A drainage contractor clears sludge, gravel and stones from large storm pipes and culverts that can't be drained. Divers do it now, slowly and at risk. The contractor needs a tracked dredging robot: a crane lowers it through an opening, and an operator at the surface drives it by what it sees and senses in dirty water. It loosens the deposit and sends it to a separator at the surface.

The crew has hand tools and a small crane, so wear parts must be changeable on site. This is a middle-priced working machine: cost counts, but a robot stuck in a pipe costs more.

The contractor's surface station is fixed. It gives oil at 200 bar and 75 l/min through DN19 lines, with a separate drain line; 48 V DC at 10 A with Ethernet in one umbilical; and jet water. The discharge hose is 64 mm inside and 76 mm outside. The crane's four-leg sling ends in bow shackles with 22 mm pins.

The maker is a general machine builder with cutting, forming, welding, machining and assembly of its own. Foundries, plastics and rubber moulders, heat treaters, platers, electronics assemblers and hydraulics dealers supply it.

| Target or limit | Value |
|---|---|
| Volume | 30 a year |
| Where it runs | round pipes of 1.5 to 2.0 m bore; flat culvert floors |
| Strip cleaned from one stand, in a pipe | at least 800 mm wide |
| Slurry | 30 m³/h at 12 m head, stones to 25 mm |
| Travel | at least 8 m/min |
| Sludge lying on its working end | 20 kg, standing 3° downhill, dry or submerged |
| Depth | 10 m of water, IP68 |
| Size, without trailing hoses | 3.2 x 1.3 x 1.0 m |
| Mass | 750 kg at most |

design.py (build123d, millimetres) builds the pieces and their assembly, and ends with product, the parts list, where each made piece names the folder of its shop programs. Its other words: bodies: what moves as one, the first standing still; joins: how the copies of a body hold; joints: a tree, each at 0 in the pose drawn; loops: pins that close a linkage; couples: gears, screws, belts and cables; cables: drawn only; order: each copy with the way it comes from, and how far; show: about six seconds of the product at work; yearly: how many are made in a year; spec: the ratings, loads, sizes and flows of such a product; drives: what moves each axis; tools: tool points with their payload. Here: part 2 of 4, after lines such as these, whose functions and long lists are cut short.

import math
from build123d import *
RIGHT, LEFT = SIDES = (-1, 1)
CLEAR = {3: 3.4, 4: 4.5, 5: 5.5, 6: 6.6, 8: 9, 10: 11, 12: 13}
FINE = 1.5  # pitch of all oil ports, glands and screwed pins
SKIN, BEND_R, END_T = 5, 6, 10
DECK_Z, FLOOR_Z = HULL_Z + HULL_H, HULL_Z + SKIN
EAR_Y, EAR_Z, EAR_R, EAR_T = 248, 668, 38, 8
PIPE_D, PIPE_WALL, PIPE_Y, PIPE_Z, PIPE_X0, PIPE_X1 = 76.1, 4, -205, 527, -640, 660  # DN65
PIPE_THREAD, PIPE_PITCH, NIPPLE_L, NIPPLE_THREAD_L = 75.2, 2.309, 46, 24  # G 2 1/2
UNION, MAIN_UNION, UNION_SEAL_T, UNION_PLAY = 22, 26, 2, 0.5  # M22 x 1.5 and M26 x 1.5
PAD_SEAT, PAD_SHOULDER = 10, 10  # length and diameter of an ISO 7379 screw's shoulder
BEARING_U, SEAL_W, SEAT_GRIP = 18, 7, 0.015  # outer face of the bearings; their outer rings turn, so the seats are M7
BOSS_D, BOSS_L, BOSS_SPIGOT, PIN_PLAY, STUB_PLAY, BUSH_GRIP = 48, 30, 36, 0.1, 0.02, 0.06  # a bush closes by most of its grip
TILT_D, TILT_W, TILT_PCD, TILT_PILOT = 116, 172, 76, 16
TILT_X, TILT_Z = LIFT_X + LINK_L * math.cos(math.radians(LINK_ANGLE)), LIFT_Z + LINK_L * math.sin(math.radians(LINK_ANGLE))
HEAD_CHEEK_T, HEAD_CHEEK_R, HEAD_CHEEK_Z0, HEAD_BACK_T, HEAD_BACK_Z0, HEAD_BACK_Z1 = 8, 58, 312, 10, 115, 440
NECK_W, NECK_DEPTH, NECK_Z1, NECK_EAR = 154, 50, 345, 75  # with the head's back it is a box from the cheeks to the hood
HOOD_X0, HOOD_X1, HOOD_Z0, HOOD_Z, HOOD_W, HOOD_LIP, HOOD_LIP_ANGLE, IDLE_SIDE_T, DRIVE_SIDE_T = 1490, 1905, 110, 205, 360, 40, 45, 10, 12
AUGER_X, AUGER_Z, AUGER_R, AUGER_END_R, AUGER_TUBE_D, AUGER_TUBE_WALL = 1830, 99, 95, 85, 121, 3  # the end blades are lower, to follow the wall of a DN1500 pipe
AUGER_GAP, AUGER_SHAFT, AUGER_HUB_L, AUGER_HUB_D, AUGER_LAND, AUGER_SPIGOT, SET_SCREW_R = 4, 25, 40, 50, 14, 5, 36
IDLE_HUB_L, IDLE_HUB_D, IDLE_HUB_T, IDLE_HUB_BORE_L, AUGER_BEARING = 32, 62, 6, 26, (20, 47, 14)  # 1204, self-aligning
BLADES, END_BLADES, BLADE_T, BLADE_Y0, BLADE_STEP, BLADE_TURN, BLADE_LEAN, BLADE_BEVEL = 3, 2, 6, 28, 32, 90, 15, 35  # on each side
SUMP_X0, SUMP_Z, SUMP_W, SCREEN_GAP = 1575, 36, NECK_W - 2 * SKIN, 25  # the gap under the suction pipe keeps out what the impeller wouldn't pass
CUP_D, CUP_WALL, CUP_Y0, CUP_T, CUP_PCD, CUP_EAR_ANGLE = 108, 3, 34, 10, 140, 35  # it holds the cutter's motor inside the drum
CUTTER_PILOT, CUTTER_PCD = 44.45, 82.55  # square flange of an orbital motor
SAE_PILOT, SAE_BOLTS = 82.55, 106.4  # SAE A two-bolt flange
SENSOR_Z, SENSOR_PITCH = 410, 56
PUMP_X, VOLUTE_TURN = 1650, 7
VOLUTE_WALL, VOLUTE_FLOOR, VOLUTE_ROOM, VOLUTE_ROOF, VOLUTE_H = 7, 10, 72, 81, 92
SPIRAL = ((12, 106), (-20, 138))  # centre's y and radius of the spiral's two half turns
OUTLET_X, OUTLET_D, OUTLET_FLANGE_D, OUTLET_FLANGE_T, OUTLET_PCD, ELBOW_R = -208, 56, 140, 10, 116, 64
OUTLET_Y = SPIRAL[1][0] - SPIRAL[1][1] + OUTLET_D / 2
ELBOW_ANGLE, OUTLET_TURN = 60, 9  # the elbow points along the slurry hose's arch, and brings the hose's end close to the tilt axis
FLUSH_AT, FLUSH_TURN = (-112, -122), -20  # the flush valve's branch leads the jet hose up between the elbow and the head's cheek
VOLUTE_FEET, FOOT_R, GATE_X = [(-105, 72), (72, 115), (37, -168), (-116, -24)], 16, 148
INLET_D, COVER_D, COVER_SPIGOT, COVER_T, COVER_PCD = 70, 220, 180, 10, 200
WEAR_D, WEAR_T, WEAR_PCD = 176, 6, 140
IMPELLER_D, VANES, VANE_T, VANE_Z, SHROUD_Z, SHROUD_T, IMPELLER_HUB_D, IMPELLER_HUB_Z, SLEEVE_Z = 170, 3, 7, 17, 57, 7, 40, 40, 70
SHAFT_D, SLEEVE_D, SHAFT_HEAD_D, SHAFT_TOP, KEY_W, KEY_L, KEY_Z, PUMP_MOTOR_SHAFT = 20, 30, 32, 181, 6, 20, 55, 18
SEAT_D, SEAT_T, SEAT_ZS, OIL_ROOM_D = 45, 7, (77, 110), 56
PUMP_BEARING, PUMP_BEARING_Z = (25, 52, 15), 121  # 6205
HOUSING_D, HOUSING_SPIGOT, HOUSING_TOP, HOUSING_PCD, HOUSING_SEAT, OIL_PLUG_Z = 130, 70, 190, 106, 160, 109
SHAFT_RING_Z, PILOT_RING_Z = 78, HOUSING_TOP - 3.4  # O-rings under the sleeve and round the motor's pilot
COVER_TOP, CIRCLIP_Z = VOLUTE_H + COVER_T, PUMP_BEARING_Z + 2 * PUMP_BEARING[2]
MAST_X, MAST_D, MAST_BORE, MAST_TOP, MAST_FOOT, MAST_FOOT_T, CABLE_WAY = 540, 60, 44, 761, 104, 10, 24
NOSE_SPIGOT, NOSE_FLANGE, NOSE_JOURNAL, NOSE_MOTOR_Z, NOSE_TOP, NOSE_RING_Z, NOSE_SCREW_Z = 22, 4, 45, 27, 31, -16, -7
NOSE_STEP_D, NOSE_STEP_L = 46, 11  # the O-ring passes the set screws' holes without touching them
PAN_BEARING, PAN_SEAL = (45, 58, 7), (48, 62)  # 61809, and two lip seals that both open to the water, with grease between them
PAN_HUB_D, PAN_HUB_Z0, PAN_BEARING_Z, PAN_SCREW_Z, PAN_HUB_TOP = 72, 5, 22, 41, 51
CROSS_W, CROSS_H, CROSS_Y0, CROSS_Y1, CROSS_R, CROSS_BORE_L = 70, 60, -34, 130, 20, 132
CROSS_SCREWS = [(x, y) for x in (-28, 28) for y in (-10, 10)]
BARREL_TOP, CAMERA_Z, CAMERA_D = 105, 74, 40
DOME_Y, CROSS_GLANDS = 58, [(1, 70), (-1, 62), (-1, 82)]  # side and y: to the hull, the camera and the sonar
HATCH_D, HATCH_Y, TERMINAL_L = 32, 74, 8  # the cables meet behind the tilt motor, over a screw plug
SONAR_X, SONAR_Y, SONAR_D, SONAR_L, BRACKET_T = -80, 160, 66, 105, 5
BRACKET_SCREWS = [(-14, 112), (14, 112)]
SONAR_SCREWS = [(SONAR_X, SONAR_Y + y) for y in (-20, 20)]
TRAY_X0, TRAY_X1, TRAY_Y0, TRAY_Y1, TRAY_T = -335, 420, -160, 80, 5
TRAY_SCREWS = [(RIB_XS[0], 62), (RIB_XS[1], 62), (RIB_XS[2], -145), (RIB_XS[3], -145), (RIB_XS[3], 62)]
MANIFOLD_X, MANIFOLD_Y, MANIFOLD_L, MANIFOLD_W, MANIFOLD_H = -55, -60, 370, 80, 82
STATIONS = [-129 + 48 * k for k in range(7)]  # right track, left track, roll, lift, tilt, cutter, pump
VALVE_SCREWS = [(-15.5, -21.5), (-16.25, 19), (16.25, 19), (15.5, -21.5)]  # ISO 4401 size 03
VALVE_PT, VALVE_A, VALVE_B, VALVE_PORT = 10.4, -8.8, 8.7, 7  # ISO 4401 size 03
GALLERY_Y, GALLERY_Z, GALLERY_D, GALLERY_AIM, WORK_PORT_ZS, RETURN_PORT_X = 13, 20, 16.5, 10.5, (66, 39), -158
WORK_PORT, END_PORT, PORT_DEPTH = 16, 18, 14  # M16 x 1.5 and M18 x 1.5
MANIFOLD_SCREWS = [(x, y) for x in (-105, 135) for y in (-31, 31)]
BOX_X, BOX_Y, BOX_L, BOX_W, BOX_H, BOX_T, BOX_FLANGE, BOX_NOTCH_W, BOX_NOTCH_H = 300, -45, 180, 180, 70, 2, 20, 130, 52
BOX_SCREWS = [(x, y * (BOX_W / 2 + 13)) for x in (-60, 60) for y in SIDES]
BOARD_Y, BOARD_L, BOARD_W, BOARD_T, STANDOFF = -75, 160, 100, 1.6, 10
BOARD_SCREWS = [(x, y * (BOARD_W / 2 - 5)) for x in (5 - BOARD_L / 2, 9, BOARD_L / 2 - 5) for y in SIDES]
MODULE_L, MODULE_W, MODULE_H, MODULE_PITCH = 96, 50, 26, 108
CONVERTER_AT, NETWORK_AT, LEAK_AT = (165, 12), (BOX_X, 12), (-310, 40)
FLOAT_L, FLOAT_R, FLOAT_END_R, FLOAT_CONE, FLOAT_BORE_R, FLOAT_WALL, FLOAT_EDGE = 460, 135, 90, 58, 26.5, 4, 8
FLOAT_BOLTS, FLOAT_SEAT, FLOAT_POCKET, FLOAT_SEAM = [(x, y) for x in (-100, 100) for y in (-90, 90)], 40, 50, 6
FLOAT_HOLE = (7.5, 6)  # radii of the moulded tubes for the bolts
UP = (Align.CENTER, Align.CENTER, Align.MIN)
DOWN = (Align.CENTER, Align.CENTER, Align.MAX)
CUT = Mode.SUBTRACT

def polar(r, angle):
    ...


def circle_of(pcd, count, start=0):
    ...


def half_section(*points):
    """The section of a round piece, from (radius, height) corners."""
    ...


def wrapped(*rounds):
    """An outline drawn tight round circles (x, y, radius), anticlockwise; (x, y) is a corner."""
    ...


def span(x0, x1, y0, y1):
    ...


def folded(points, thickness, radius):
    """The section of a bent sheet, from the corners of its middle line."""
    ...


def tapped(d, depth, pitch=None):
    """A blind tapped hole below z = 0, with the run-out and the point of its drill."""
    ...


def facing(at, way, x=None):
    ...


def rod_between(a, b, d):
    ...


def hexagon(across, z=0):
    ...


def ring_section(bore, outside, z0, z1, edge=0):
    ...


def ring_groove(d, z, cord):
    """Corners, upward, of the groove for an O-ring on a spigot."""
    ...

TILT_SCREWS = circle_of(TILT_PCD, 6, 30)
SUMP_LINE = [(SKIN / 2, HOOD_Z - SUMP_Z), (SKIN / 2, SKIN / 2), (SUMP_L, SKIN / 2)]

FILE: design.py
def make_sump():
    with BuildPart() as sump:
        extrude(Plane.XZ * folded(SUMP_LINE, SKIN, BEND_R), SUMP_W / 2, both=True)
    return sump.part


def make_suction_pipe():
    with BuildPart() as pipe:
        revolve(ring_section(PIPE_D - 2 * PIPE_WALL, PIPE_D, SUMP_Z + SCREEN_GAP, HOOD_Z - SKIN), Axis.Z)
    return pipe.part


CUP_SCREWS = [polar(CUP_PCD / 2, turn + way * CUP_EAR_ANGLE) for turn in (0, 180) for way in SIDES]


def hood_side_outline():
    """Below and ahead it stays so far inside the blades' circle that they meet a pipe's wall first."""
    back, top = HOOD_X0 - AUGER_X, HOOD_Z - AUGER_Z
    return wrapped((back, top - 25), (-80, -40, 24), (0, 0, 66), (50, -38, 22), (96, 72, 10), (72, top - 10, 10), (back, top))


def make_idle_hood_side():
    with BuildPart() as side:
        extrude(hood_side_outline(), IDLE_SIDE_T)
        Hole(BOSS_SPIGOT / 2)
    return side.part


def make_drive_hood_side():
    with BuildPart() as side:
        extrude(hood_side_outline(), DRIVE_SIDE_T)
        Hole(CUP_D / 2 + 0.5)
        with Locations(CUP_SCREWS):
            Hole(8 / 2)
    return side.part


def make_head_cheek():
    front, slot = HOOD_X0 - HEAD_BACK_T / 2 - TILT_X, TILT_PILOT / 2 + 0.15
    with BuildPart() as cheek:
        with BuildSketch():
            add(wrapped((0, 0, HEAD_CHEEK_R), (front, HEAD_CHEEK_Z0 - TILT_Z), (front, HEAD_BACK_Z1 - TILT_Z)))
            SlotCenterPoint((-HEAD_CHEEK_R, 0), (0, 0), 2 * slot, mode=CUT)  # it hooks on the tilt shaft's pilot
            add(wrapped((-HEAD_CHEEK_R, -slot - 6), (14 - HEAD_CHEEK_R, -slot), (14 - HEAD_CHEEK_R, slot), (-HEAD_CHEEK_R, slot + 6)), mode=CUT)
            with Locations(TILT_SCREWS):
                Circle(CLEAR[10] / 2, mode=CUT)
        extrude(amount=HEAD_CHEEK_T)
    return cheek.part


def make_head_back():
    with BuildPart() as back:
        extrude(span(-TILT_W / 2, TILT_W / 2, HEAD_BACK_Z0 - HOOD_Z, HEAD_BACK_Z1 - HOOD_Z), HEAD_BACK_T)
        with Locations([(y * SENSOR_PITCH / 2, SENSOR_Z - HOOD_Z) for y in SIDES]):
            Hole(5 / 2)
    return back.part


NECK_L, NECK_EAR_Z0, NECK_EAR_TIP = NECK_Z1 - HEAD_BACK_Z0, SKIN + BEND_R + 3, 6
NECK_LINE = [(y * (NECK_W - SKIN) / 2, z) for y, z in ((-1, NECK_DEPTH), (-1, SKIN / 2), (1, SKIN / 2), (1, NECK_DEPTH))]


def make_neck():
    """A channel along x; its flanges run on as ears beside the cheeks."""
    with BuildPart() as neck:
        extrude(Plane.YZ * folded(NECK_LINE, SKIN, BEND_R), NECK_L + NECK_EAR, dir=(1, 0, 0))
        end = NECK_L + NECK_EAR
        extrude(Plane.XZ * wrapped((NECK_L, 0), (end, 0), (end, NECK_DEPTH - NECK_EAR_TIP), (NECK_L, NECK_EAR_Z0)), NECK_W, both=True, mode=CUT)
    return neck.part


AUGER_TUBE_L, DRUM_R = HOOD_W / 2 - AUGER_GAP - IDLE_HUB_T - AUGER_LAND / 2, AUGER_TUBE_D / 2
DRUM_SPIGOT_R = DRUM_R - AUGER_TUBE_WALL - 0.3


def make_auger_tube():
    with BuildPart() as tube:
        revolve(ring_section(AUGER_TUBE_D - 2 * AUGER_TUBE_WALL, AUGER_TUBE_D, 0, AUGER_TUBE_L), Axis.Z)
    return tube.part


AUGER_SEAL_Z = -0.6 - SEAL_W
AUGER_BEARING_Z = AUGER_SEAL_Z - 0.4 - AUGER_BEARING[2]


def make_idle_hub():
    """Closes the drum's free end; seal and bearing go in from z = 0."""
    seat, boss, web = (AUGER_BEARING[1] - SEAT_GRIP) / 2, IDLE_HUB_D / 2, -IDLE_HUB_T - AUGER_SPIGOT
    with BuildPart() as hub:
        revolve(half_section((0, -IDLE_HUB_L), (boss - 2, -IDLE_HUB_L), (boss, 2 - IDLE_HUB_L), (boss, web), (DRUM_SPIGOT_R - 1, web), (DRUM_SPIGOT_R, web + 1), (DRUM_SPIGOT_R, -IDLE_HUB_T), (DRUM_R, -IDLE_HUB_T),
                             (DRUM_R, -1), (DRUM_R - 1, 0), (seat + 0.5, 0), (seat, -0.5), (seat, AUGER_BEARING_Z), (seat - 3.5, AUGER_BEARING_Z), (seat - 3.5, -IDLE_HUB_BORE_L), (0, -IDLE_HUB_BORE_L)), Axis.Z)
    return hub.part


KEYWAY_R = AUGER_SHAFT / 2 + 3.3


def drive_hub_blank(bore):
    r, boss, end, land = bore / 2, AUGER_HUB_D / 2, AUGER_HUB_L / 2, AUGER_LAND / 2
    web = land + AUGER_SPIGOT
    half = [(DRUM_R, land), (DRUM_SPIGOT_R, land), (DRUM_SPIGOT_R, web - 1), (DRUM_SPIGOT_R - 1, web), (boss, web), (boss, end - 1), (boss - 1, end), (AUGER_SHAFT / 2 + 0.6, end), (r, end - 0.6 - AUGER_SHAFT / 2 + r)]
    with BuildPart() as hub:
        revolve(half_section(*half, *[(a, -z) for a, z in half[::-1]]), Axis.Z)
    return hub.part


def make_drive_hub():
    """In the middle of the drum, between its two tubes; a set screw bears on the key."""
    with BuildPart() as hub:
        add(drive_hub_blank(AUGER_SHAFT))
        extrude(span(0, KEYWAY_R, -4, 4), AUGER_HUB_L, both=True, mode=CUT)  # DIN 6885, 8 wide
        add([rod_between((KEYWAY_R - 0.01, 0, 0), (SET_SCREW_R, 0, 0), 8), rod_between((SET_SCREW_R, 0, 0), (DRUM_R, 0, 0), CLEAR[8])], mode=CUT)
    return hub.part


CUP_L = HOOD_W / 2 + DRIVE_SIDE_T - CUP_Y0 - CUP_T


def make_motor_cup():
    with BuildPart() as tube:
        revolve(ring_section(CUP_D - 2 * CUP_WALL, CUP_D, 0, CUP_L), Axis.Z)
    return tube.part


def make_cup_floor():
    with BuildPart() as floor:
        revolve(ring_section(CUTTER_PILOT, CUP_D, 0, CUP_T), Axis.Z)
        with Locations(circle_of(CUTTER_PCD, 4, 45)):
            Hole(CLEAR[10] / 2)
    return floor.part


def make_cup_flange():
    right, left = [(*at, 12) for at in CUP_SCREWS[:2]], [(*at, 12) for at in CUP_SCREWS[2:]]
    with BuildPart() as flange:
        extrude(wrapped(*right, (0, 0, CUP_D / 2 + 8), *left, (0, 0, CUP_D / 2 + 8)), CUP_T)
        Hole(CUP_D / 2 - CUP_WALL)
        with Locations(CUP_SCREWS):
            Hole(CLEAR[8] / 2)
    return flange.part


def blade_edge(radius):
    return polar(DRUM_R + 3, 45), polar(radius, 45)  # the root is relieved at its ends, as the blade leans on the tube


def blade_outline(radius):
    root, tip = blade_edge(radius)
    with BuildSketch() as outline:
        with BuildLine():
            ThreePointArc((tip[0], -tip[1]), (radius, 0), tip)
            Line(tip, root)
            ThreePointArc(root, (DRUM_R + 0.2, 0), (root[0], -root[1]))
            Line((root[0], -root[1]), (tip[0], -tip[1]))
        make_face()
    return outline.sketch


def ground_blade(radius):
    root, tip = map(Vector, blade_edge(radius))
    along = (root - tip).normalized()
    run = BLADE_T / math.tan(math.radians(BLADE_BEVEL))
    with BuildPart() as blade:
        extrude(blade_outline(radius), BLADE_T, dir=(0, 0, 1))
        across = Plane(origin=tip, x_dir=(-along.Y, along.X, 0), z_dir=along)
        extrude(across * wrapped((0, 1), (run, BLADE_T + 1), (-5, BLADE_T + 1), (-5, 1)), 2 * AUGER_R, both=True, mode=CUT)  # the cutting edge
    return blade.part


def make_auger_blade():
    return ground_blade(AUGER_R)


def make_end_blade():
    return ground_blade(AUGER_END_R)


def sae_flange(thickness, bolt):
    with BuildPart() as flange:
        extrude(wrapped((0, 0, 48), (SAE_BOLTS / 2, 0, 13), (0, 0, 48), (-SAE_BOLTS / 2, 0, 13)), thickness)
        Cylinder(SAE_PILOT / 2 - 0.03, 6, align=DOWN)
        with Locations(circle_of(SAE_BOLTS, 2)):
            Hole(CLEAR[bolt] / 2)
    return flange.part


CUTTER_PORTS = [(x, 75, CUP_L + 22) for x in (-18, 18)]


def make_cutter_motor():
    with BuildPart() as motor:
        revolve(half_section((16.05, -3), (CUTTER_PILOT / 2 - 0.03, -3), (CUTTER_PILOT / 2 - 0.03, 0), (49, 0), (49, 18), (40, 24), (40, 90), (45, 90), (45, 132), (42, 135), (0, 135), (0, 80.1), (22.05, 80.1), (22.05, 29.9), (16.05, 29.9)), Axis.Z)
        with Locations(circle_of(CUTTER_PCD, 4, 45)):
            Cylinder(10 / 2, 17, align=UP, mode=CUT)
        for x, y, z in CUTTER_PORTS:  # an elbow in each end port
            add([rod_between((x, 10, 135), (x, 10, z), 18), rod_between((x, -2, z), (x, y, z), 21)])
    return motor.part


def make_cutter_shaft():
    shoulder = AUGER_HUB_L / 2 - CUP_Y0 - CUP_T
    with BuildPart() as shaft:
        revolve(half_section((0, shoulder - 40), (AUGER_SHAFT / 2 - 1, shoulder - 40), (AUGER_SHAFT / 2 - 0.01, shoulder - 39), (AUGER_SHAFT / 2 - 0.01, shoulder), (16, shoulder), (16, 30), (22, 30), (22, 80), (0, 80)), Axis.Z)
        with Locations((AUGER_SHAFT / 2 - 0.5, 0, shoulder - 20)):  # its key
            Box(7, 7.98, 32)
    return shaft.part


def make_inclinometer():
    with BuildPart() as sensor:
        Box(SENSOR_PITCH + 14, 36, 5, align=UP)
        Box(42, 36, 26, align=UP)
        add(rod_between((0, 10, 14), (0, 32, 14), 14))
        with Locations(circle_of(SENSOR_PITCH, 2)):
            Hole(CLEAR[5] / 2)
    return sensor.part


# ---------------------------------------------------------------- pump

def spiral_outline(wall):
    """The water way at its widest, or with a wall the casing round it."""
    (small_y, small_r), (big_y, big_r) = SPIRAL
    with BuildSketch() as outline:
        with BuildLine():
            CenterArc((0, big_y), big_r + wall, -90, 180)
            CenterArc((0, small_y), small_r + wall, 90, 180)
            Line((0, small_y - small_r - wall), (0, big_y - big_r - wall))
        make_face()
        with BuildLine():
            r = OUTLET_D / 2 + wall
            Polyline((OUTLET_X, OUTLET_Y - r), (0, OUTLET_Y - r), (0, OUTLET_Y + r), (OUTLET_X, OUTLET_Y + r))
            CenterArc((OUTLET_X, OUTLET_Y), r, 90, 180)
        make_face()
        fillet(outline.vertices().filter_by(lambda v: -80 < v.X < 1 and OUTLET_Y < v.Y < 0), 6 if wall > 0 else 3.5)  # the tongue
    return outline.sketch


def footed_outline(wall):
    with BuildSketch() as outline:
        add(spiral_outline(wall))
        with Locations([facing((x, y, 0), (0, 0, 1), (-x, -y, 0)) for x, y in VOLUTE_FEET]):
            Circle(FOOT_R + wall - VOLUTE_WALL)
        fillet(outline.vertices().filter_by(lambda v: any(abs(math.dist((v.X, v.Y), at) - FOOT_R - wall + VOLUTE_WALL) < 0.01 for at in VOLUTE_FEET)), 12 - wall)
    return outline.sketch


def drafted(outline, wall, *heights):
    """An outline through some heights, with 1.5 degrees of draft from the parting."""
    with BuildPart() as body:
        loft([Plane.XY.offset(z) * outline(wall - abs(z - VOLUTE_ROOM) * math.tan(math.radians(1.5))) for z in heights], ruled=True)
    return body.part


def volute_body(stock=0, runner=0):
    """The casing's outside, with stock on the faces that are machined."""
    with BuildPart() as body:
        add(drafted(footed_outline, VOLUTE_WALL, -stock, VOLUTE_ROOM, VOLUTE_ROOF))
        for at, d in (((0, 0), COVER_D + 1), ((OUTLET_X, OUTLET_Y), OUTLET_FLANGE_D + 1), (FLUSH_AT, 64)):
            with Locations((*at, VOLUTE_ROOM)):
                Cone(d / 2, d / 2 - 0.03 * (VOLUTE_H + stock - VOLUTE_ROOM), VOLUTE_H + stock - VOLUTE_ROOM, align=UP)
        gate = Plane(origin=(GATE_X + runner, SPIRAL[1][0], VOLUTE_ROOM), x_dir=(0, 1, 0), z_dir=(1, 0, 0))
        extrude(gate * wrapped((-20, 0), (20, 0), (19, 8), (-19, 8)), -8 - runner)  # the stub of the gate
    return body.part


def volute_room():
    return drafted(spiral_outline, 0, VOLUTE_FLOOR + 2.5, VOLUTE_ROOM)


def make_volute():
    with BuildPart() as volute:
        add(volute_body())
        add(volute_room(), mode=CUT)
        revolve(half_section((0, 0), (INLET_D / 2, 0), (INLET_D / 2, VOLUTE_FLOOR), (WEAR_D / 2 + 1, VOLUTE_FLOOR), (WEAR_D / 2 + 1, VOLUTE_ROOM - 5), (COVER_SPIGOT / 2, VOLUTE_ROOM - 5),
                             (COVER_SPIGOT / 2, VOLUTE_H - 1), (COVER_SPIGOT / 2 + 1, VOLUTE_H), (0, VOLUTE_H)), Axis.Z, mode=CUT)
        with Locations((OUTLET_X, OUTLET_Y, VOLUTE_H)):
            Cylinder(OUTLET_D / 2 - 1, VOLUTE_H - VOLUTE_ROOM + 1, align=DOWN, mode=CUT)
            with Locations(circle_of(OUTLET_PCD, 4, 45 + OUTLET_TURN - VOLUTE_TURN)):
                Cylinder(10 / 2, VOLUTE_H - VOLUTE_ROOM, align=DOWN, mode=CUT)
        with Locations((*FLUSH_AT, VOLUTE_H)):
            Cylinder(UNION / 2, VOLUTE_H - VOLUTE_ROOM + 1, align=DOWN, mode=CUT)
        with Locations([(*at, VOLUTE_H) for at in circle_of(COVER_PCD, 6)]):
            add(tapped(8, 12), mode=CUT)
        with Locations([(*at, VOLUTE_FLOOR) for at in circle_of(WEAR_PCD, 3)]):
            Cylinder(6 / 2, VOLUTE_FLOOR, align=DOWN, mode=CUT)
        with Locations([facing((*at, 0), (0, 0, -1)) for at in VOLUTE_FEET]):
            Cylinder(10 / 2, 17, align=DOWN, mode=CUT)
            Cylinder(8.5 / 2, VOLUTE_ROOF, align=DOWN, mode=CUT)
    return volute.part


def make_wear_plate():
    with BuildPart() as plate:
        revolve(ring_section(INLET_D, WEAR_D, 0, WEAR_T), Axis.Z)
        with Locations([(*at, WEAR_T) for at in circle_of(WEAR_PCD, 3)]):
            CounterSinkHole(CLEAR[6] / 2, 13.5 / 2, counter_sink_angle=90)
    return plate.part


def impeller_body():
    """Shroud, hub and backswept vanes, for clockwise running."""
    with BuildPart() as body:
        with BuildSketch(Plane.XY.offset(VANE_Z)):
            with PolarLocations(0, VANES):
                SlotArc(Edge.make_three_point_arc(polar(36, 0), polar(60, 60), polar(IMPELLER_D / 2 - VANE_T / 2 - 2.5, 110)), VANE_T)
        extrude(amount=SHROUD_Z - VANE_Z, dir=(0, 0, 1))
        r, top = IMPELLER_HUB_D / 2, SHROUD_Z + SHROUD_T
        revolve(half_section((0, IMPELLER_HUB_Z), (r - 3, IMPELLER_HUB_Z), (r, SHROUD_Z - 5), (r + 5, SHROUD_Z), (IMPELLER_D / 2, SHROUD_Z), (IMPELLER_D / 2, top), (r + 2, top), (r, top + 2), (r, SLEEVE_Z), (0, SLEEVE_Z)), Axis.Z)
        fillet(body.edges().filter_by(lambda edge: abs(edge.center().Z - SHROUD_Z) < 0.01 and not edge.is_closed), 2)
    return body.part


def make_impeller():
    with BuildPart() as impeller:
        add(impeller_body())
        Hole(SHAFT_D / 2)
        extrude(span(0, SHAFT_D / 2 + 2.8, -KEY_W / 2, KEY_W / 2), SLEEVE_Z, mode=CUT)  # DIN 6885
    return impeller.part


COVER_RING_Z, HOUSING_RING_Z = 81, 97


def make_pump_cover():
    spigot = COVER_SPIGOT / 2 - 0.03
    with BuildPart() as cover:
        revolve(half_section((SLEEVE_D / 2 + 1.5, VOLUTE_ROOM), (spigot - 1, VOLUTE_ROOM), (spigot, VOLUTE_ROOM + 2), *ring_groove(2 * spigot, COVER_RING_Z, 3), (spigot, VOLUTE_H), (COVER_D / 2, VOLUTE_H),
                             (COVER_D / 2, COVER_TOP - 1), (COVER_D / 2 - 1, COVER_TOP), (HOUSING_SPIGOT / 2 + 0.6, COVER_TOP), (HOUSING_SPIGOT / 2, COVER_TOP - 1), (HOUSING_SPIGOT / 2, VOLUTE_H - 0.5),
                             (OIL_ROOM_D / 2, VOLUTE_H - 0.5), (OIL_ROOM_D / 2, SEAT_ZS[0] + SEAT_T), (SEAT_D / 2 + 0.5, SEAT_ZS[0] + SEAT_T), (SEAT_D / 2, SEAT_ZS[0] + SEAT_T - 0.5), (SEAT_D / 2, SEAT_ZS[0]), (SLEEVE_D / 2 + 1.5, SEAT_ZS[0])), Axis.Z)
        with Locations(circle_of(COVER_PCD, 6)):
            Hole(CLEAR[8] / 2)
        with Locations([(*at, COVER_TOP) for at in circle_of(HOUSING_PCD, 4, 45)]):
            add(tapped(8, 14), mode=CUT)
        with Locations([facing((*at, VOLUTE_ROOM), (0, 0, -1)) for at in circle_of(WEAR_PCD, 3)]):
            add(tapped(6, 12), mode=CUT)
    return cover.part


def make_bearing_housing():
    spigot, seat, top = HOUSING_SPIGOT / 2 - 0.03, PUMP_BEARING[1] / 2, HOUSING_TOP
    with BuildPart() as housing:
        revolve(half_section((OIL_ROOM_D / 2, VOLUTE_H), (spigot - 0.6, VOLUTE_H), (spigot, VOLUTE_H + 1), *ring_groove(2 * spigot, HOUSING_RING_Z, 2), (spigot, COVER_TOP), (HOUSING_D / 2, COVER_TOP),
                             (HOUSING_D / 2, top - 1), (HOUSING_D / 2 - 1, top), (SAE_PILOT / 2 + 0.5, top), (SAE_PILOT / 2, top - 0.5), *[(SAE_PILOT - r, z) for r, z in ring_groove(SAE_PILOT, PILOT_RING_Z, 1.5)[::-1]],
                             (SAE_PILOT / 2, top - 7), (seat + 2, top - 7), (seat + 2, CIRCLIP_Z + 8), (seat, CIRCLIP_Z + 6),
                             (seat, CIRCLIP_Z + 2.15), (seat + 1.5, CIRCLIP_Z + 2.15), (seat + 1.5, CIRCLIP_Z), (seat, CIRCLIP_Z), (seat, PUMP_BEARING_Z), (19, PUMP_BEARING_Z), (19, SEAT_ZS[1] + SEAT_T),
                             (SEAT_D / 2, SEAT_ZS[1] + SEAT_T), (SEAT_D / 2, SEAT_ZS[1] + 0.5), (SEAT_D / 2 + 0.5, SEAT_ZS[1]), (OIL_ROOM_D / 2, SEAT_ZS[1])), Axis.Z)
        with Locations([(*at, top) for at in circle_of(HOUSING_PCD, 4, 45)]):
            CounterBoreHole(CLEAR[8] / 2, 15 / 2, top - HOUSING_SEAT)
        with Locations([(*at, top) for at in circle_of(SAE_BOLTS, 2)]):
            add(tapped(10, 19), mode=CUT)
        add(rod_between((0, -HOUSING_D / 2, OIL_PLUG_Z), (0, 12 - HOUSING_D / 2, OIL_PLUG_Z), 8), mode=CUT)  # oil filler
        add(rod_between((0, -HOUSING_D / 2, OIL_PLUG_Z), (0, 0, OIL_PLUG_Z), 7), mode=CUT)
    return housing.part


SOCKET_Z = CIRCLIP_Z + 3


def make_pump_shaft():
    r, seat, head, tip, socket = SHAFT_D / 2 - 0.01, PUMP_BEARING[0] / 2, SHAFT_HEAD_D / 2, IMPELLER_HUB_Z + 1, PUMP_MOTOR_SHAFT / 2
    with BuildPart() as shaft:
        revolve(half_section((0, tip), (r - 0.6, tip), (r, tip + 1), *ring_groove(2 * r, SHAFT_RING_Z, 1.5), (r, PUMP_BEARING_Z + 0.5), (seat - 0.5, PUMP_BEARING_Z + 0.5), (seat, PUMP_BEARING_Z + 1.5), (seat, CIRCLIP_Z), (head, CIRCLIP_Z),
                             (head, SHAFT_TOP - 0.5), (head - 0.5, SHAFT_TOP), (socket, SHAFT_TOP), (socket, SOCKET_Z), (0, SOCKET_Z)), Axis.Z)
        with Locations(facing((0, 0, tip), (0, 0, -1))):
            add(tapped(8, 17), mode=CUT)
        with BuildSketch(Plane.YZ.offset(SHAFT_D / 2 - 3.5)):  # the impeller's keyway, and the slot for the motor's key
            with Locations((0, KEY_Z)):
                SlotOverall(KEY_L, KEY_W, rotation=90)
            with Locations((0, SHAFT_TOP)):
                SlotOverall(48, KEY_W, rotation=90)
        extrude(amount=20, mode=CUT)
    return shaft.part


def make_shaft_sleeve():
    r, R, z0, z1 = SHAFT_D / 2, SLEEVE_D / 2, SLEEVE_Z, PUMP_BEARING_Z
    with BuildPart() as sleeve:
        revolve(half_section((r, z0), (R - 0.8, z0), (R, z0 + 0.8), (R, z1 - 0.8), (R - 0.8, z1), (r + 0.6, z1), (r, z1 - 1.5)), Axis.Z)
    return sleeve.part


PUMP_PORTS, DRAIN_ROOT, DRAIN_PORT = [(x - 22, 88, 72) for x in (-18, 18)], (-28, 10, 72), (-50, 24, 104)


def make_pump_motor():
    with BuildPart() as motor:
        add(sae_flange(14, 10))
        with BuildSketch(Plane.XY.offset(14)):
            with Locations((0, 8)):
                RectangleRounded(80, 100, 22)
        extrude(amount=52)
        with BuildSketch(Plane.XY.offset(66)):  # rear cover over both gears
            with Locations((0, 8)):
                RectangleRounded(84, 104, 16)
        extrude(amount=12)
        with BuildSketch(Plane.XY.offset(78)):
            with Locations((0, 14)):
                SlotCenterToCenter(30, 38, rotation=90)
            with Locations((0, 8)), GridLocations(58, 76, 2, 2):
                RegularPolygon(9, 6)
        extrude(amount=8)
        add([rod_between((x + 22, 48, z - 28), (x, y, z), 26) for x, y, z in PUMP_PORTS])
        add(rod_between(DRAIN_ROOT, DRAIN_PORT, 13))  # the case drain, which keeps the return's pressure off the shaft seal
        revolve(half_section((0, -6), (PUMP_MOTOR_SHAFT / 2 + 0.05, -6), (PUMP_MOTOR_SHAFT / 2 + 0.05, 19.9), (18.05, 19.9), (18.05, 55.1), (0, 55.1)), Axis.Z, mode=CUT)
    return motor.part


def make_pump_motor_shaft():
    r, tip = PUMP_MOTOR_SHAFT / 2 - 0.01, SOCKET_Z + 2 - HOUSING_TOP
    with BuildPart() as shaft:
        revolve(half_section((0, tip), (r - 0.5, tip), (r, tip + 0.5), (r, 20), (18, 20), (18, 55), (0, 55)), Axis.Z)
        with Locations((r - 0.5, 0, tip + 14)):  # its key
            Box(KEY_W, KEY_W - 0.02, 18)
    return shaft.part


def make_outlet_flange():
    with BuildPart() as flange:
        revolve(ring_section(64, OUTLET_FLANGE_D, 0, OUTLET_FLANGE_T), Axis.Z)
        with Locations(circle_of(OUTLET_PCD, 4, 45)):
            Hole(CLEAR[10] / 2)
    return flange.part


def make_outlet_gasket():
    with BuildPart() as gasket:
        revolve(ring_section(60, OUTLET_FLANGE_D - 2, 0, 1), Axis.Z)
        with Locations(circle_of(OUTLET_PCD, 4, 45)):
            Hole(CLEAR[10] / 2)
    return gasket.part


def make_elbow():
    with BuildPart() as elbow:
        with BuildSketch():
            Circle(PIPE_D / 2)
            Circle(PIPE_D / 2 - PIPE_WALL, mode=CUT)
        revolve(axis=Axis((-ELBOW_R, 0, 0), (0, -1, 0)), revolution_arc=ELBOW_ANGLE)
    return elbow.part


FLUSH_PORT = (-38, 0, 78)  # a 45 degree branch

def make_flush_valve():
    with BuildPart() as valve:
        revolve(half_section((0, -13), (UNION / 2, -13), (UNION / 2, 0), (19, 0), (19, 14), (14, 18), (14, 54), (11, 57), (0, 57)), Axis.Z)
        extrude(hexagon(32, 20), 12)
        add(rod_between((0, 0, 40), FLUSH_PORT, 24))
        Cylinder(6, 80, mode=CUT)
    return valve.part


# ---------------------------------------------------------------- camera

def make_mast_pad():
    with BuildPart() as pad:
        with BuildSketch():
            RectangleRounded(MAST_FOOT, MAST_FOOT + 8, 6)
            Circle(CABLE_WAY / 2, mode=CUT)
        extrude(amount=MAST_FOOT_T)
    return pad.part


def make_mast_foot():
    with BuildPart() as foot:
        revolve(ring_section(CABLE_WAY, MAST_FOOT - 4, 0, MAST_FOOT_T), Axis.Z)
    return foot.part


MAST_L = MAST_TOP - DECK_Z - 2 * MAST_FOOT_T


def nose_seat(lead_in):
    """Corners, downward, of the mouth of the bore that takes a drive nose."""
    return [(NOSE_STEP_D / 2 + 0.5, 0), (NOSE_STEP_D / 2, -0.5), (NOSE_STEP_D / 2, -NOSE_STEP_L), (MAST_BORE / 2, -NOSE_STEP_L - lead_in)]


def make_mast():
    r, R = MAST_BORE / 2, MAST_D / 2
    with BuildPart() as mast:
        revolve(half_section((r - 1, -MAST_L), (R, -MAST_L), (R, -0.5), (R - 0.5, 0), *nose_seat(2), (r, -NOSE_SPIGOT - 3), (r - 1, -NOSE_SPIGOT - 3)), Axis.Z)
        add(rod_between((0, -R, NOSE_SCREW_Z), (0, R, NOSE_SCREW_Z), 5), mode=CUT)
    return mast.part


def make_drive_nose():
    """Holds a gear motor in the mast or the cross body, and is the journal of what it turns."""
    spigot, step, journal, track = MAST_BORE / 2 - 0.03, NOSE_STEP_D / 2 - 0.05, NOSE_JOURNAL / 2, PAN_SEAL[0] / 2
    with BuildPart() as nose:
        revolve(half_section((18.25, -NOSE_SPIGOT), (spigot - 0.6, -NOSE_SPIGOT), (spigot, 1 - NOSE_SPIGOT), *ring_groove(2 * spigot, NOSE_RING_Z, 1.5), (spigot, -NOSE_STEP_L), (step, 1 - NOSE_STEP_L), (step, 0), (MAST_D / 2, 0), (MAST_D / 2, NOSE_FLANGE),
                             (track, NOSE_FLANGE), (track, PAN_BEARING_Z - 2), (track - 0.7, PAN_BEARING_Z), (journal, PAN_BEARING_Z), (journal, NOSE_TOP - 1), (journal - 0.6, NOSE_TOP), (11.05, NOSE_TOP), (11.05, NOSE_MOTOR_Z), (18.25, NOSE_MOTOR_Z)), Axis.Z)
        with Locations([(*at, NOSE_TOP) for at in circle_of(28, 4, 45)]):
            Cylinder(CLEAR[3] / 2, NOSE_TOP - NOSE_MOTOR_Z, align=DOWN, mode=CUT)
    return nose.part


SEAL_TOP = PAN_HUB_Z0 + 1 + 2 * SEAL_W


def camera_hub(top, edge):
    """A cup that runs on a drive nose, with a set screw on the flat of the motor's shaft."""
    seat, mouth, R, shoulder = PAN_BEARING[1] / 2 - 0.005, PAN_SEAL[1] / 2, PAN_HUB_D / 2, PAN_BEARING_Z + PAN_BEARING[2]
    with BuildPart() as hub:
        revolve(half_section((mouth + 0.5, PAN_HUB_Z0), (R - 1, PAN_HUB_Z0), (R, PAN_HUB_Z0 + 1), (R, top - edge), (R - edge, top), (0, top), (0, PAN_HUB_TOP - 3), (4, PAN_HUB_TOP - 3), (4, NOSE_TOP + 4),
                             (seat - 2, NOSE_TOP + 4), (seat - 2, shoulder), (seat, shoulder), (seat, SEAL_TOP + 0.5), (seat + 0.5, SEAL_TOP), (mouth, SEAL_TOP), (mouth, PAN_HUB_Z0 + 0.5)), Axis.Z)
        add(rod_between((0, 0, PAN_SCREW_Z), (0, R, PAN_SCREW_Z), 5), mode=CUT)
    return hub.part


def make_pan_hub():
    with BuildPart() as hub:
        add(camera_hub(PAN_HUB_TOP, 0.5))
        with Locations([(*at, PAN_HUB_TOP) for at in CROSS_SCREWS]):
            add(tapped(5, 10), mode=CUT)
    return hub.part


def make_camera_barrel():
    with BuildPart() as barrel:
        add(camera_hub(BARREL_TOP, 6))
        add(rod_between((-PAN_HUB_D, 0, CAMERA_Z), (PAN_HUB_D, 0, CAMERA_Z), CAMERA_D), mode=CUT)
        add(rod_between((0, 0, CAMERA_Z), (0, 0, BARREL_TOP), 6), mode=CUT)
    return barrel.part


def cross_outline():
    w = CROSS_W / 2
    return wrapped((-w, CROSS_Y0), (w, CROSS_Y0), (w - CROSS_R, CROSS_Y1 - CROSS_R, CROSS_R), (CROSS_R - w, CROSS_Y1 - CROSS_R, CROSS_R))


def make_cross_body():
    z = CROSS_H / 2
    with BuildPart() as body:
        extrude(cross_outline(), CROSS_H)
        with BuildPart(mode=Mode.PRIVATE) as bore:
            revolve(half_section((0, 0), *nose_seat(1), (MAST_BORE / 2, -CROSS_BORE_L), (0, -CROSS_BORE_L)), Axis.Z)
        add(facing((0, CROSS_Y0, z), (0, -1, 0)) * bore.part, mode=CUT)
        add(rod_between((0, HATCH_Y, 0), (0, HATCH_Y, z), HATCH_D), mode=CUT)
        with Locations([(*at, CROSS_H) for at in CROSS_SCREWS]):
            CounterBoreHole(CLEAR[5] / 2, 9.5 / 2, 9)
        add(rod_between((-CROSS_W, CROSS_Y0 - NOSE_SCREW_Z, z), (CROSS_W, CROSS_Y0 - NOSE_SCREW_Z, z), 5), mode=CUT)
        add(rod_between((0, DOME_Y, z), (0, DOME_Y, CROSS_H), 12), mode=CUT)
        add([rod_between((0, y, z), (way * CROSS_W, y, z), 12) for way, y in CROSS_GLANDS], mode=CUT)
        with Locations([facing((*at, 0), (0, 0, -1)) for at in BRACKET_SCREWS]):
            add(tapped(5, 10), mode=CUT)
    return body.part


def make_hatch_plug():
    with BuildPart() as plug:
        revolve(half_section((0, -8), (HATCH_D / 2, -8), (HATCH_D / 2, 0), (19, 0), (19, 3), (18, 4), (0, 4)), Axis.Z)
        extrude(hexagon(10, 4), -6, mode=CUT)
    return plug.part


def make_terminal_block():
    with BuildPart() as block:
        Box(30, 22, TERMINAL_L, align=UP)
        with Locations((0, 0, TERMINAL_L)), GridLocations(4.5, 10, 6, 2):
            Hole(1.2, 5)
    return block.part


def make_sonar_bracket():
    with BuildPart() as bracket:
        extrude(wrapped((*BRACKET_SCREWS[0], 12), (*BRACKET_SCREWS[1], 12), (*SONAR_SCREWS[1], 12), (*SONAR_SCREWS[0], 12)), BRACKET_T)
        with Locations(BRACKET_SCREWS + SONAR_SCREWS):
            Hole(CLEAR[5] / 2)
    return bracket.part


def make_sonar():
    with BuildPart() as sonar:
        with Locations(Location((0, 0, SONAR_D / 2 + 5), (90, 0, 0))):
            Cylinder(SONAR_D / 2, SONAR_L)
        fillet(sonar.edges().filter_by(GeomType.CIRCLE), 14)
        Box(20, 58, 14, align=UP)
        with Locations([(0, y - SONAR_Y) for _, y in SONAR_SCREWS]):
            Cylinder(5 / 2, 10, align=UP, mode=CUT)
    return sonar.part


def make_camera():
    with BuildPart() as camera:
        r, R = CAMERA_D / 2 - 0.05, PAN_HUB_D / 2
        revolve(half_section((0, -R - 10), (5, -R - 10), (5, -R), (r, -R), (r, R), (r + 3, R), (r + 3, R + 6), (r - 2, R + 6), (r - 2, R + 2), (7, R + 2), (7, R - 6), (0, R - 6)), Axis.Z)
    return camera.part


def make_camera_window():
    with BuildPart() as window:
        revolve(ring_section(0, CAMERA_D - 4.1, PAN_HUB_D / 2 + 2, PAN_HUB_D / 2 + 5), Axis.Z)
    return window.part


def make_lamp_base():
    with BuildPart() as base:
        revolve(half_section((0, -7), (6, -7), (6, 0), (27, 0), (27, 10), (25, 12), (0, 12)), Axis.Z)
    return base.part


def make_lamp_dome():
    with BuildPart() as dome:
        with Locations((0, 0, 12)):
            Sphere(21, arc_size1=0, align=UP)
    return dome.part


def make_gear_motor():
    with BuildPart() as motor:
        revolve(half_section((0, -110.5), (16, -110.5), (16, -96.5), (17.9, -96.5), (17.9, -39.5), (18, -39.5), (18, 0), (11, 0), (11, 2.5), (4.05, 2.5), (4.05, -4), (6.05, -4), (6.05, -8.1), (0, -8.1)), Axis.Z)
        with Locations(circle_of(28, 4, 45)):
            Cylinder(3 / 2, 7, align=DOWN, mode=CUT)
        with Locations((0, -7, -112.5)):  # six-way plug
            Box(15, 5, 5)
    return motor.part


def make_gear_motor_shaft():
    with BuildPart() as shaft:
        revolve(half_section((0, -8), (6, -8), (6, -4.1), (3.99, -4.1), (3.99, 19.6), (3.6, 20), (0, 20)), Axis.Z)
        with Locations((0, 7, 5)):
            Box(8, 8, 15, align=UP, mode=CUT)
    return shaft.part


# ---------------------------------------------------------------- inside the hull

MODULE_PLACES = [Pos(*CONVERTER_AT) * Rot(0, 0, 90), Pos(*NETWORK_AT)]
MODULE_SCREWS = [tuple((place * Pos(*at)).position)[:2] for place in MODULE_PLACES for at in circle_of(MODULE_PITCH, 2)]


def make_tray():
    with BuildPart() as tray:
        with BuildSketch():
            with Locations(((TRAY_X0 + TRAY_X1) / 2, (TRAY_Y0 + TRAY_Y1) / 2)):
                RectangleRounded(TRAY_X1 - TRAY_X0, TRAY_Y1 - TRAY_Y0, 10)
            with Locations(TRAY_SCREWS + [(MANIFOLD_X + x, MANIFOLD_Y + y) for x, y in MANIFOLD_SCREWS]):
                Circle(CLEAR[8] / 2, mode=CUT)
            with Locations(MODULE_SCREWS + [(BOX_X + x, BOX_Y + y) for x, y in BOX_SCREWS]):
                Circle(4 / 2, mode=CUT)
            with Locations((BOX_X, BOARD_Y)), Locations(BOARD_SCREWS):
                Circle(3 / 2, mode=CUT)
            with Locations(LEAK_AT):
                Circle(12 / 2, mode=CUT)
        extrude(amount=TRAY_T)
    return tray.part


def manifold_holes():
    """Every drilling: where it starts, where it ends, its size, and the thread in its mouth with its depth."""
    end, side, top, holes = MANIFOLD_L / 2, MANIFOLD_W / 2, MANIFOLD_H, []
    for y in (-GALLERY_Y, GALLERY_Y):  # pressure and return galleries, drilled from both ends
        holes += [((way * end, y, GALLERY_Z), (-way * 2, y, GALLERY_Z), GALLERY_D, None if way < 0 and y < 0 else (END_PORT, PORT_DEPTH)) for way in SIDES]
    holes.append(((-end, -GALLERY_Y, GALLERY_Z), (20 - end, -GALLERY_Y, GALLERY_Z), UNION - FINE, (UNION, PORT_DEPTH)))
    holes.append(((RETURN_PORT_X, side, GALLERY_Z), (RETURN_PORT_X, GALLERY_Y + 8.5, GALLERY_Z), UNION - FINE, (UNION, PORT_DEPTH)))
    for x in STATIONS:
        holes += [((x + way * VALVE_PT, 0, top), (x + way * VALVE_PT, -way * GALLERY_AIM, GALLERY_Z + 2), VALVE_PORT, None) for way in SIDES]  # T, then P
        for y, z in zip((VALVE_B, VALVE_A), WORK_PORT_ZS):
            holes += [((x, side, z), (x, side - 18, z), WORK_PORT - FINE, (WORK_PORT, PORT_DEPTH)), ((x, side, z), (x, y - 4, z), 9, None), ((x, y, top), (x, y, z + 1), VALVE_PORT, None)]
    return holes


def make_manifold():
    with BuildPart() as manifold:
        Box(MANIFOLD_L, MANIFOLD_W, MANIFOLD_H, align=UP)
        for a, b, d, thread in manifold_holes():
            r, deep = d / 2, math.dist(a, b)
            mouth = [(r, -thread[1]), (thread[0] / 2, -thread[1]), (thread[0] / 2, 1)] if thread else [(r, 1)]
            with BuildPart(mode=Mode.PRIVATE) as drilling:
                revolve(half_section((0, 1), (0, -deep - 0.6 * r), (r, -deep), *mouth), Axis.Z)
            add(facing(a, Vector(a) - Vector(b)) * drilling.part, mode=CUT, clean=False)
        with Locations([(x + dx, y, MANIFOLD_H) for x in STATIONS for dx, y in VALVE_SCREWS]):
            add(tapped(5, 10), mode=CUT)
        with Locations([facing((*at, 0), (0, 0, -1)) for at in MANIFOLD_SCREWS]):
            add(tapped(8, 17), mode=CUT)
    return manifold.part


VALVE_H, VALVE_PLUGS = 42, [(0, way * 62, 78) for way in SIDES]


def make_valve():
    with BuildPart() as valve:
        Box(46, 66, VALVE_H, align=UP)
        with Locations(VALVE_SCREWS):
            Hole(CLEAR[5] / 2)
        with Locations((-VALVE_PT, 0), (VALVE_PT, 0), (0, VALVE_A), (0, VALVE_B)):
            Cylinder(VALVE_PORT / 2, 12, align=UP, mode=CUT)
        for x, y, z in VALVE_PLUGS:  # two coils, each with its nut and its DIN 43650 plug
            way = math.copysign(1, y)
            add([rod_between((0, way * 33, 23), (0, way * 85, 23), 44), rod_between((0, way * 85, 23), (0, way * 98, 23), 26)])
            with Locations((x, y, z)):
                Box(28, 28, 38, align=DOWN)
    return valve.part


FILTER_INLET = (0, 78, 42)


def make_filter():
    with BuildPart() as body:
        revolve(half_section((0, -12), (UNION / 2, -12), (UNION / 2, 0), (13, 0), (13, 15), (0, 15)), Axis.Z)
        with Locations((0, 10, 42)):
            Box(52, 56, 56)
        add([rod_between((0, 10, 42), (85, 10, 42), 54), rod_between((0, 30, 42), FILTER_INLET, 32)])
        Cylinder(7, 60, mode=CUT)
    return body.part


BOX_HAT = [(y * way, z) for way in SIDES for y, z in ((BOX_W / 2 + BOX_FLANGE, BOX_T / 2), ((BOX_W - BOX_T) / 2, BOX_T / 2), ((BOX_W - BOX_T) / 2, BOX_H - BOX_T / 2))[::-way]]
BOX_ENDS = [(x * (BOX_L - BOX_T) / 2, z) for x, z in ((-1, 1), (-1, BOX_H - BOX_T / 2), (1, BOX_H - BOX_T / 2), (1, 1))]


def make_control_box():
    with BuildPart() as box:
        extrude(Plane.YZ * folded(BOX_HAT, BOX_T, BOX_T), BOX_L / 2 - 2 * BOX_T, both=True)
        extrude(Plane.XZ * folded(BOX_ENDS, BOX_T, BOX_T), BOX_W / 2 - 2 * BOX_T, both=True)
        with Locations(BOX_SCREWS):
            Hole(CLEAR[4] / 2)
        with BuildSketch(Plane.YZ):  # open below, so that it lifts off over the cables
            RectangleRounded(BOX_NOTCH_W, 2 * BOX_NOTCH_H, 12)
        extrude(amount=BOX_L, both=True, mode=CUT)
    return box.part


def make_driver_board():
    with BuildPart() as board:
        with BuildSketch():
            Rectangle(BOARD_L, BOARD_W)
            with Locations(BOARD_SCREWS):
                Circle(3.2 / 2, mode=CUT)
        extrude(amount=BOARD_T)
    return board.part


def make_module():
    with BuildPart() as module:
        Box(MODULE_PITCH + 12, MODULE_W, 3, align=UP)
        Box(MODULE_L, MODULE_W, MODULE_H, align=UP)
        with Locations(circle_of(MODULE_PITCH, 2)):
            Hole(CLEAR[4] / 2)
        with Locations((0, 0, MODULE_H)):
            with GridLocations(60, 0, 2, 1):  # keyed sockets
                Box(14, 22, 6, align=UP)
    return module.part


def make_probe(thread, reach):
    with BuildPart() as probe:
        revolve(half_section((0, -reach), (thread / 2, -reach), (thread / 2, 0), (10, 0), (10, 38), (6, 38), (6, 50), (0, 50)), Axis.Z)
        extrude(hexagon(21), 8)
    return probe.part


# ---------------------------------------------------------------- floats, couplings and rigging

def float_body(wall):
    """The outside of half a float, or with a wall the air in it."""
    half, bore, edge = FLOAT_L / 2, FLOAT_BORE_R + wall, FLOAT_EDGE
    ends = [(half - edge, bore + edge - wall, edge - wall), (half - edge, FLOAT_END_R - 4, edge - wall), (half - FLOAT_CONE - 6, FLOAT_R - 20, 20 - wall)]
    with BuildPart() as body:
        revolve(wrapped(*ends, *[(-x, y, r) for x, y, r in ends[::-1]]), Axis.X, revolution_arc=180)
        if wall:
            Box(FLOAT_L, 2 * FLOAT_R, 2 * wall, mode=CUT)
        fillet(body.edges().group_by(Axis.Z)[0], FLOAT_SEAM - wall)
        add(float_pockets(wall), mode=CUT)
        with Locations(FLOAT_BOLTS):
            Cone(FLOAT_HOLE[0] + wall, FLOAT_HOLE[1] + wall, FLOAT_SEAT, align=UP, mode=CUT)
    return body.part


def make_float_half():
    with BuildPart() as shell:
        add(float_body(0))
        add(float_body(FLOAT_WALL), mode=CUT)
    return shell.part


def float_pockets(wall):
    r = FLOAT_POCKET / 2 + wall
    with BuildPart() as pocket:
        with BuildSketch(Plane.XY.offset(FLOAT_SEAT - wall)):
            with Locations((0, 30)):
                SlotCenterToCenter(60, 2 * r, rotation=90)
        extrude(amount=FLOAT_R, taper=-2)
        fillet(pocket.edges().group_by(Axis.Z)[0], 5 + wall)
    return [Pos(x, y) * Rot(0, 0, 0 if y > 0 else 180) * pocket.part for x, y in FLOAT_BOLTS]


SHACKLE_BAR, SHACKLE_PIN, SHACKLE_JAW = 19, 22, 32  # 4.75 t


def make_shackle_bow():
    """The pin lies along z; the bow rises along y."""
    leg, bow, centre, waist = (SHACKLE_JAW + SHACKLE_BAR) / 2, 35, 57, 20
    knee = centre - math.sqrt((bow + waist) ** 2 - (leg + waist) ** 2)
    turn = ((leg + waist) * bow / (bow + waist), knee + (centre - knee) * waist / (bow + waist))
    with BuildPart() as shackle:
        with BuildLine(Plane.ZY) as path:
            Line((leg, 14), (leg, knee))
            TangentArc((leg, knee), turn, tangent=(0, 1))
            ThreePointArc(turn, (0, centre + bow), (-turn[0], turn[1]))
            TangentArc((-leg, knee), (-turn[0], turn[1]), tangent=(0, 1))
            Line((-leg, knee), (-leg, 14))
        with BuildSketch(Plane(origin=(0, 14, leg), z_dir=(0, 1, 0))):
            Circle(SHACKLE_BAR / 2 - 0.2)
        sweep(path=path.wire())
        with Locations((0, 0, -leg), (0, 0, leg)):
            Cylinder(23, SHACKLE_BAR)
        Hole(SHACKLE_PIN / 2)
    return shackle.part


def make_shackle_pin():
    r, eye = SHACKLE_PIN / 2, SHACKLE_JAW / 2 + SHACKLE_BAR
    with BuildPart() as pin:
        revolve(half_section((0, -eye - 1), (r - 1, -eye - 1), (r, -eye), (r, eye + 23), (r - 2, eye + 25), (0, eye + 25)), Axis.Z)
        extrude(hexagon(30, eye), 14)
    return pin.part


COUPLING_L, TAIL_L, BARB_Z, HOSE_BORE, HOSE_D = 72, 205, 152, 64, 76  # 2.5 inch hose


def make_hose_coupling():
    with BuildPart() as coupling:
        revolve(half_section((PIPE_THREAD / 2, 0), (42, 0), (44, 2), (44, 24), (40, 26), (40, 32), (42.5, 34), (42.5, COUPLING_L), (32, COUPLING_L), (32, NIPPLE_THREAD_L), (PIPE_THREAD / 2, NIPPLE_THREAD_L)), Axis.Z)
    return coupling.part


def make_camlock():
    with BuildPart() as coupling:
        revolve(half_section((PIPE_THREAD / 2, 0), (41, 0), (43, 2), (43, 30), (47, 36), (47, 74), (49, 74), (49, 80), (32, 80), (32, NIPPLE_THREAD_L), (PIPE_THREAD / 2, NIPPLE_THREAD_L)), Axis.Z)
        with Locations((0, -50, 52), (0, 50, 52)):  # cam levers
            Box(14, 10, 52)
    return coupling.part


def make_hose_tail():
    bore, barb = HOSE_BORE / 2 - 4, (HOSE_BORE + 0.08) / 2
    with BuildPart() as tail:
        revolve(half_section((bore, 80), (42, 80), (42, 120), (39, 124), (39, BARB_Z), (barb, BARB_Z), (barb, TAIL_L - 4), (barb - 2, TAIL_L), (bore, TAIL_L)), Axis.Z)
    return tail.part


def make_hose_cuff():
    with BuildPart() as cuff:
        revolve(ring_section(HOSE_BORE, HOSE_D, BARB_Z, TAIL_L), Axis.Z)
    return cuff.part


def make_hose_clamp():
    with BuildPart() as clamp:
        revolve(ring_section(HOSE_D, HOSE_D + 4, 0, 20), Axis.Z)
        add(rod_between((-24, 45.5, 10), (24, 45.5, 10), 13))
    return clamp.part


UNION_OUT, UNION_IN, HOSE_END_L, SWIVEL_GRIP, SWIVEL_L, TUBE_D, TUBE_NUT_L, COUPLING_OUT = 72, 34, 52, 12, 48, 18, 20, 36


def make_union(d):
    """A bulkhead union: outside a hose end on its swivel nut, inside a thread with a 24 degree cone; z = 0 is the face that bears on its seal."""
    with BuildPart() as union:
        revolve(half_section((d / 4, -UNION_IN), (d / 2 - 1, -UNION_IN), (d / 2, 1 - UNION_IN), (d / 2, 32), (d / 2 + 2.5, 33), (d / 2 + 2.5, UNION_OUT), (d / 4, UNION_OUT)), Axis.Z)
        extrude(hexagon(d + 7), 10)
        extrude(hexagon(d + 6, 14), 15)
        Hole(d / 4 + 0.5)
    return union.part


def make_swivel_end():
    with BuildPart() as end:
        revolve(half_section((0, 0), (8, 0), (8, 20), (12, 21), (12, SWIVEL_L), (0, SWIVEL_L)), Axis.Z)
        extrude(hexagon(27), 17)
        Cylinder(UNION / 2, SWIVEL_GRIP, align=UP, mode=CUT)
        Hole(4.5)
    return end.part


def make_tube_nut():
    with BuildPart() as nut:
        extrude(hexagon(32), TUBE_NUT_L)
        Cylinder(MAIN_UNION / 2, SWIVEL_GRIP, align=UP, mode=CUT)
        Hole(TUBE_D / 2)
    return nut.part


def make_return_coupling():
    with BuildPart() as coupling:
        revolve(ring_section(0, UNION, -12, COUPLING_OUT), Axis.Z)
        extrude(hexagon(27), 10)
        extrude(hexagon(32, COUPLING_OUT), -TUBE_NUT_L)
        Hole(7.5)
    return coupling.part


def make_hose_end(d):
    with BuildPart() as end:
        revolve(half_section((d / 4, -12), (d / 2, -12), (d / 2, 20), (d / 2 + 2.5, 21), (d / 2 + 2.5, HOSE_END_L), (d / 4, HOSE_END_L)), Axis.Z)
        extrude(hexagon(d + 6), 17)
        Hole(d / 4 + 0.5)
    return end.part


def make_jet_hose_end():
    with BuildPart() as end:
        extrude(hexagon(30), 18)
        revolve(ring_section(0, 32, 18, 70, 1), Axis.Z)
        Cylinder(UNION / 2, UNION_IN - EAR_T + 1, align=UP, mode=CUT)
        Hole(7)
    return end.part


def make_gland(d):
    with BuildPart() as gland:
        across = {12: 15, 16: 19, 20: 24}[d]
        revolve(half_section((0, -8), (d / 2, -8), (d / 2, 0), (across / 2 - 1, 0), (across / 2 - 1, 20), (d / 2, d * 0.75 + 13), (0, d * 0.75 + 13)), Axis.Z)
        extrude(hexagon(across), 3.5)
        extrude(hexagon(across, 5.5), 11)
        Hole(d * 0.3)
    return gland.part


# ---------------------------------------------------------------- standard parts

ACROSS = {3: 5.5, 4: 7, 5: 8, 6: 10, 8: 13, 10: 16, 12: 18, 16: 24, UNION: 30, MAIN_UNION: 36}
KEYS = {3: 2.5, 4: 3, 5: 4, 6: 5, 8: 6, 10: 8, 12: 10}


def shank(d, length):
    edge = min(0.6, d * 0.12)
    return [(0, -length), (d / 2 - edge, -length), (d / 2, edge - length)]


def make_cap_screw(d, length):
    r = {3: 5.5, 4: 7, 5: 8.5, 6: 10, 8: 13, 10: 16, 12: 18}[d] / 2
    with BuildPart() as screw:
        revolve(half_section(*shank(d, length), (d / 2, 0), (r, 0), (r, 0.9 * d), (r - 0.09 * d, d), (0, d)), Axis.Z)
        extrude(hexagon(KEYS[d], d), -0.55 * d, mode=CUT)
    return screw.part


def make_button_screw(d, length):
    r, h = 0.875 * d, 0.55 * d
    with BuildPart() as screw:
        revolve(half_section(*shank(d, length), (d / 2, 0), (r, 0), (r, 0.15 * h), (0.85 * r, 0.5 * h), (0.42 * r, h), (0, h)), Axis.Z)
        extrude(hexagon({8: 5, 10: 6}[d], h), -0.6 * h, mode=CUT)
    return screw.part


def make_countersunk_screw(d, length):
    with BuildPart() as screw:
        revolve(half_section(*shank(d, length), (d / 2, -0.62 * d), (1.12 * d, 0), (0, 0)), Axis.Z)
        extrude(hexagon(2 * d / 3), -0.35 * d, mode=CUT)
    return screw.part


def make_hex_bolt(d, length):
    with BuildPart() as bolt:
        revolve(half_section(*shank(d, length), (d / 2, 0), (0, 0)), Axis.Z)
        extrude(hexagon(ACROSS[d]), {10: 6.4, 12: 7.5, 16: 10}[d])
    return bolt.part


def make_set_screw(d, length):
    with BuildPart() as screw:
        revolve(half_section(*shank(d, length), (d / 2, 0), (0, 0)), Axis.Z)
        extrude(hexagon(d / 2), -0.4 * d, mode=CUT)
    return screw.part


def make_shoulder_screw():
    """ISO 7379; z = 0 is the end of the shoulder, which is tightened on steel."""
    r, top = PAD_SHOULDER / 2, PAD_SEAT + 7
    with BuildPart() as screw:
        revolve(half_section(*shank(8, 13), (4, -2.8), (3.1, -2.8), (3.1, 0), (r, 0), (r, PAD_SEAT), (8, PAD_SEAT), (8, top - 0.6), (7.4, top), (0, top)), Axis.Z)
        extrude(hexagon(5, top), -4.2, mode=CUT)
    return screw.part


def make_dowel(d, length):
    with BuildPart() as dowel:
        revolve(ring_section(0, d, 0, length, d / 10), Axis.Z)
    return dowel.part


def make_nut(d, height, collar=0):
    with BuildPart() as nut:
        extrude(hexagon(ACROSS[d]), height)
        if collar:
            revolve(half_section((0, height), (0.47 * ACROSS[d], height), (0.4 * ACROSS[d], height + collar), (0, height + collar)), Axis.Z)
        Hole(d / 2)
    return nut.part


def make_ring(bore, outside, width):
    with BuildPart() as ring:
        revolve(ring_section(bore, outside, 0, width), Axis.Z)
    return ring.part


def race(bearing):
    return bearing[0] + 0.32 * (bearing[1] - bearing[0])


def make_inner_ring(bearing):
    return make_ring(bearing[0], race(bearing), bearing[2])


def make_outer_ring(bearing):
    with BuildPart() as ring:
        revolve(ring_section(race(bearing) + 0.1, bearing[1], 0, bearing[2], 0.3), Axis.Z)
    return ring.part


def make_lip_seal(bore, outside):
    """Its back is at z = 0; it holds pressure from +z."""
    r, R, w = bore / 2, outside / 2, SEAL_W
    with BuildPart() as seal:
        revolve(half_section((r + 1.4, 0), (R - 0.5, 0), (R, 0.7), (R, w), (R - 1.8, w), (R - 1.8, 2), (r + 2.4, 2), (r + 2.4, w - 0.4), (r + 1.5, w - 0.4), (r, 5), (r + 1.4, 2)), Axis.Z)
    return seal.part


def make_twin_seal(bore, outside):
    """Two sprung lips back to back: one holds the water out, the other the grease in."""
    r, R, w = bore / 2, outside / 2, SEAL_W / 2
    inside = [(r + 2.4, 0.6), (r + 2.4, w - 0.2), (r + 1, w - 0.2), (r, w - 1.2), (r + 1.4, 0.6)]
    rim = [(R, w - 0.7), (R - 0.5, w), (R - 1.8, w), (R - 1.8, 0.6)]
    with BuildPart() as seal:
        revolve(half_section(*rim, *inside, *[(a, -z) for a, z in (rim + inside)[::-1]]), Axis.Z)
    return seal.part


def make_o_ring(bore, cord):
    with BuildPart() as ring:
        Torus(bore / 2 + cord / 2, cord / 2)
    return ring.part


def make_circlip(groove, width, thickness):
    """A negative width is a clip for a bore."""
    r, lug = groove / 2, math.copysign(min(2.6, 0.6 * abs(width)), width)
    with BuildPart() as clip:
        revolve(ring_section(*sorted((groove, groove + 2 * width)), 0, thickness), Axis.Z, revolution_arc=320)
        with Locations([polar(r + 1.2 * lug, turn) for turn in (0, 320)]):
            Cylinder(abs(lug), thickness, align=UP)
            Hole(0.8)
    return clip.part


def make_key():
    with BuildPart() as key:
        with BuildSketch(Plane.YZ):
            SlotOverall(KEY_L - 0.2, KEY_W - 0.03, rotation=90)
        extrude(amount=KEY_W - 0.03)
    return key.part


def make_seal_head():
    """The turning part of the double mechanical seal: two faces, with their bellows and one spring between."""
    r, length = SLEEVE_D / 2, SEAT_ZS[1] - SEAT_ZS[0] - SEAT_T
    half = [(18.5, 5), (22, 5), (22, 10), (19.5, 11), (19.5, length / 2), (r + 1, length / 2), (r + 1, 9), (r - 0.04, 9)]
    with BuildPart() as head:
        revolve(half_section(*half, *[(a, -z) for a, z in half[::-1]]), Axis.Z)
    return head.part


def make_grease_nipple():
    with BuildPart() as nipple:
        revolve(half_section((0, -5.5), (3, -5.5), (3, 3), (2.2, 5), (2.2, 7), (3.25, 8.5), (2, 11), (0, 11)), Axis.Z)
        extrude(hexagon(7), 3)
    return nipple.part


def make_standoff():
    with BuildPart() as standoff:
        extrude(hexagon(5.5), STANDOFF)
        Cylinder(3 / 2, 6, align=DOWN)
        with Locations((0, 0, STANDOFF)):
            Cylinder(3 / 2, 7, align=DOWN, mode=CUT)
    return standoff.part
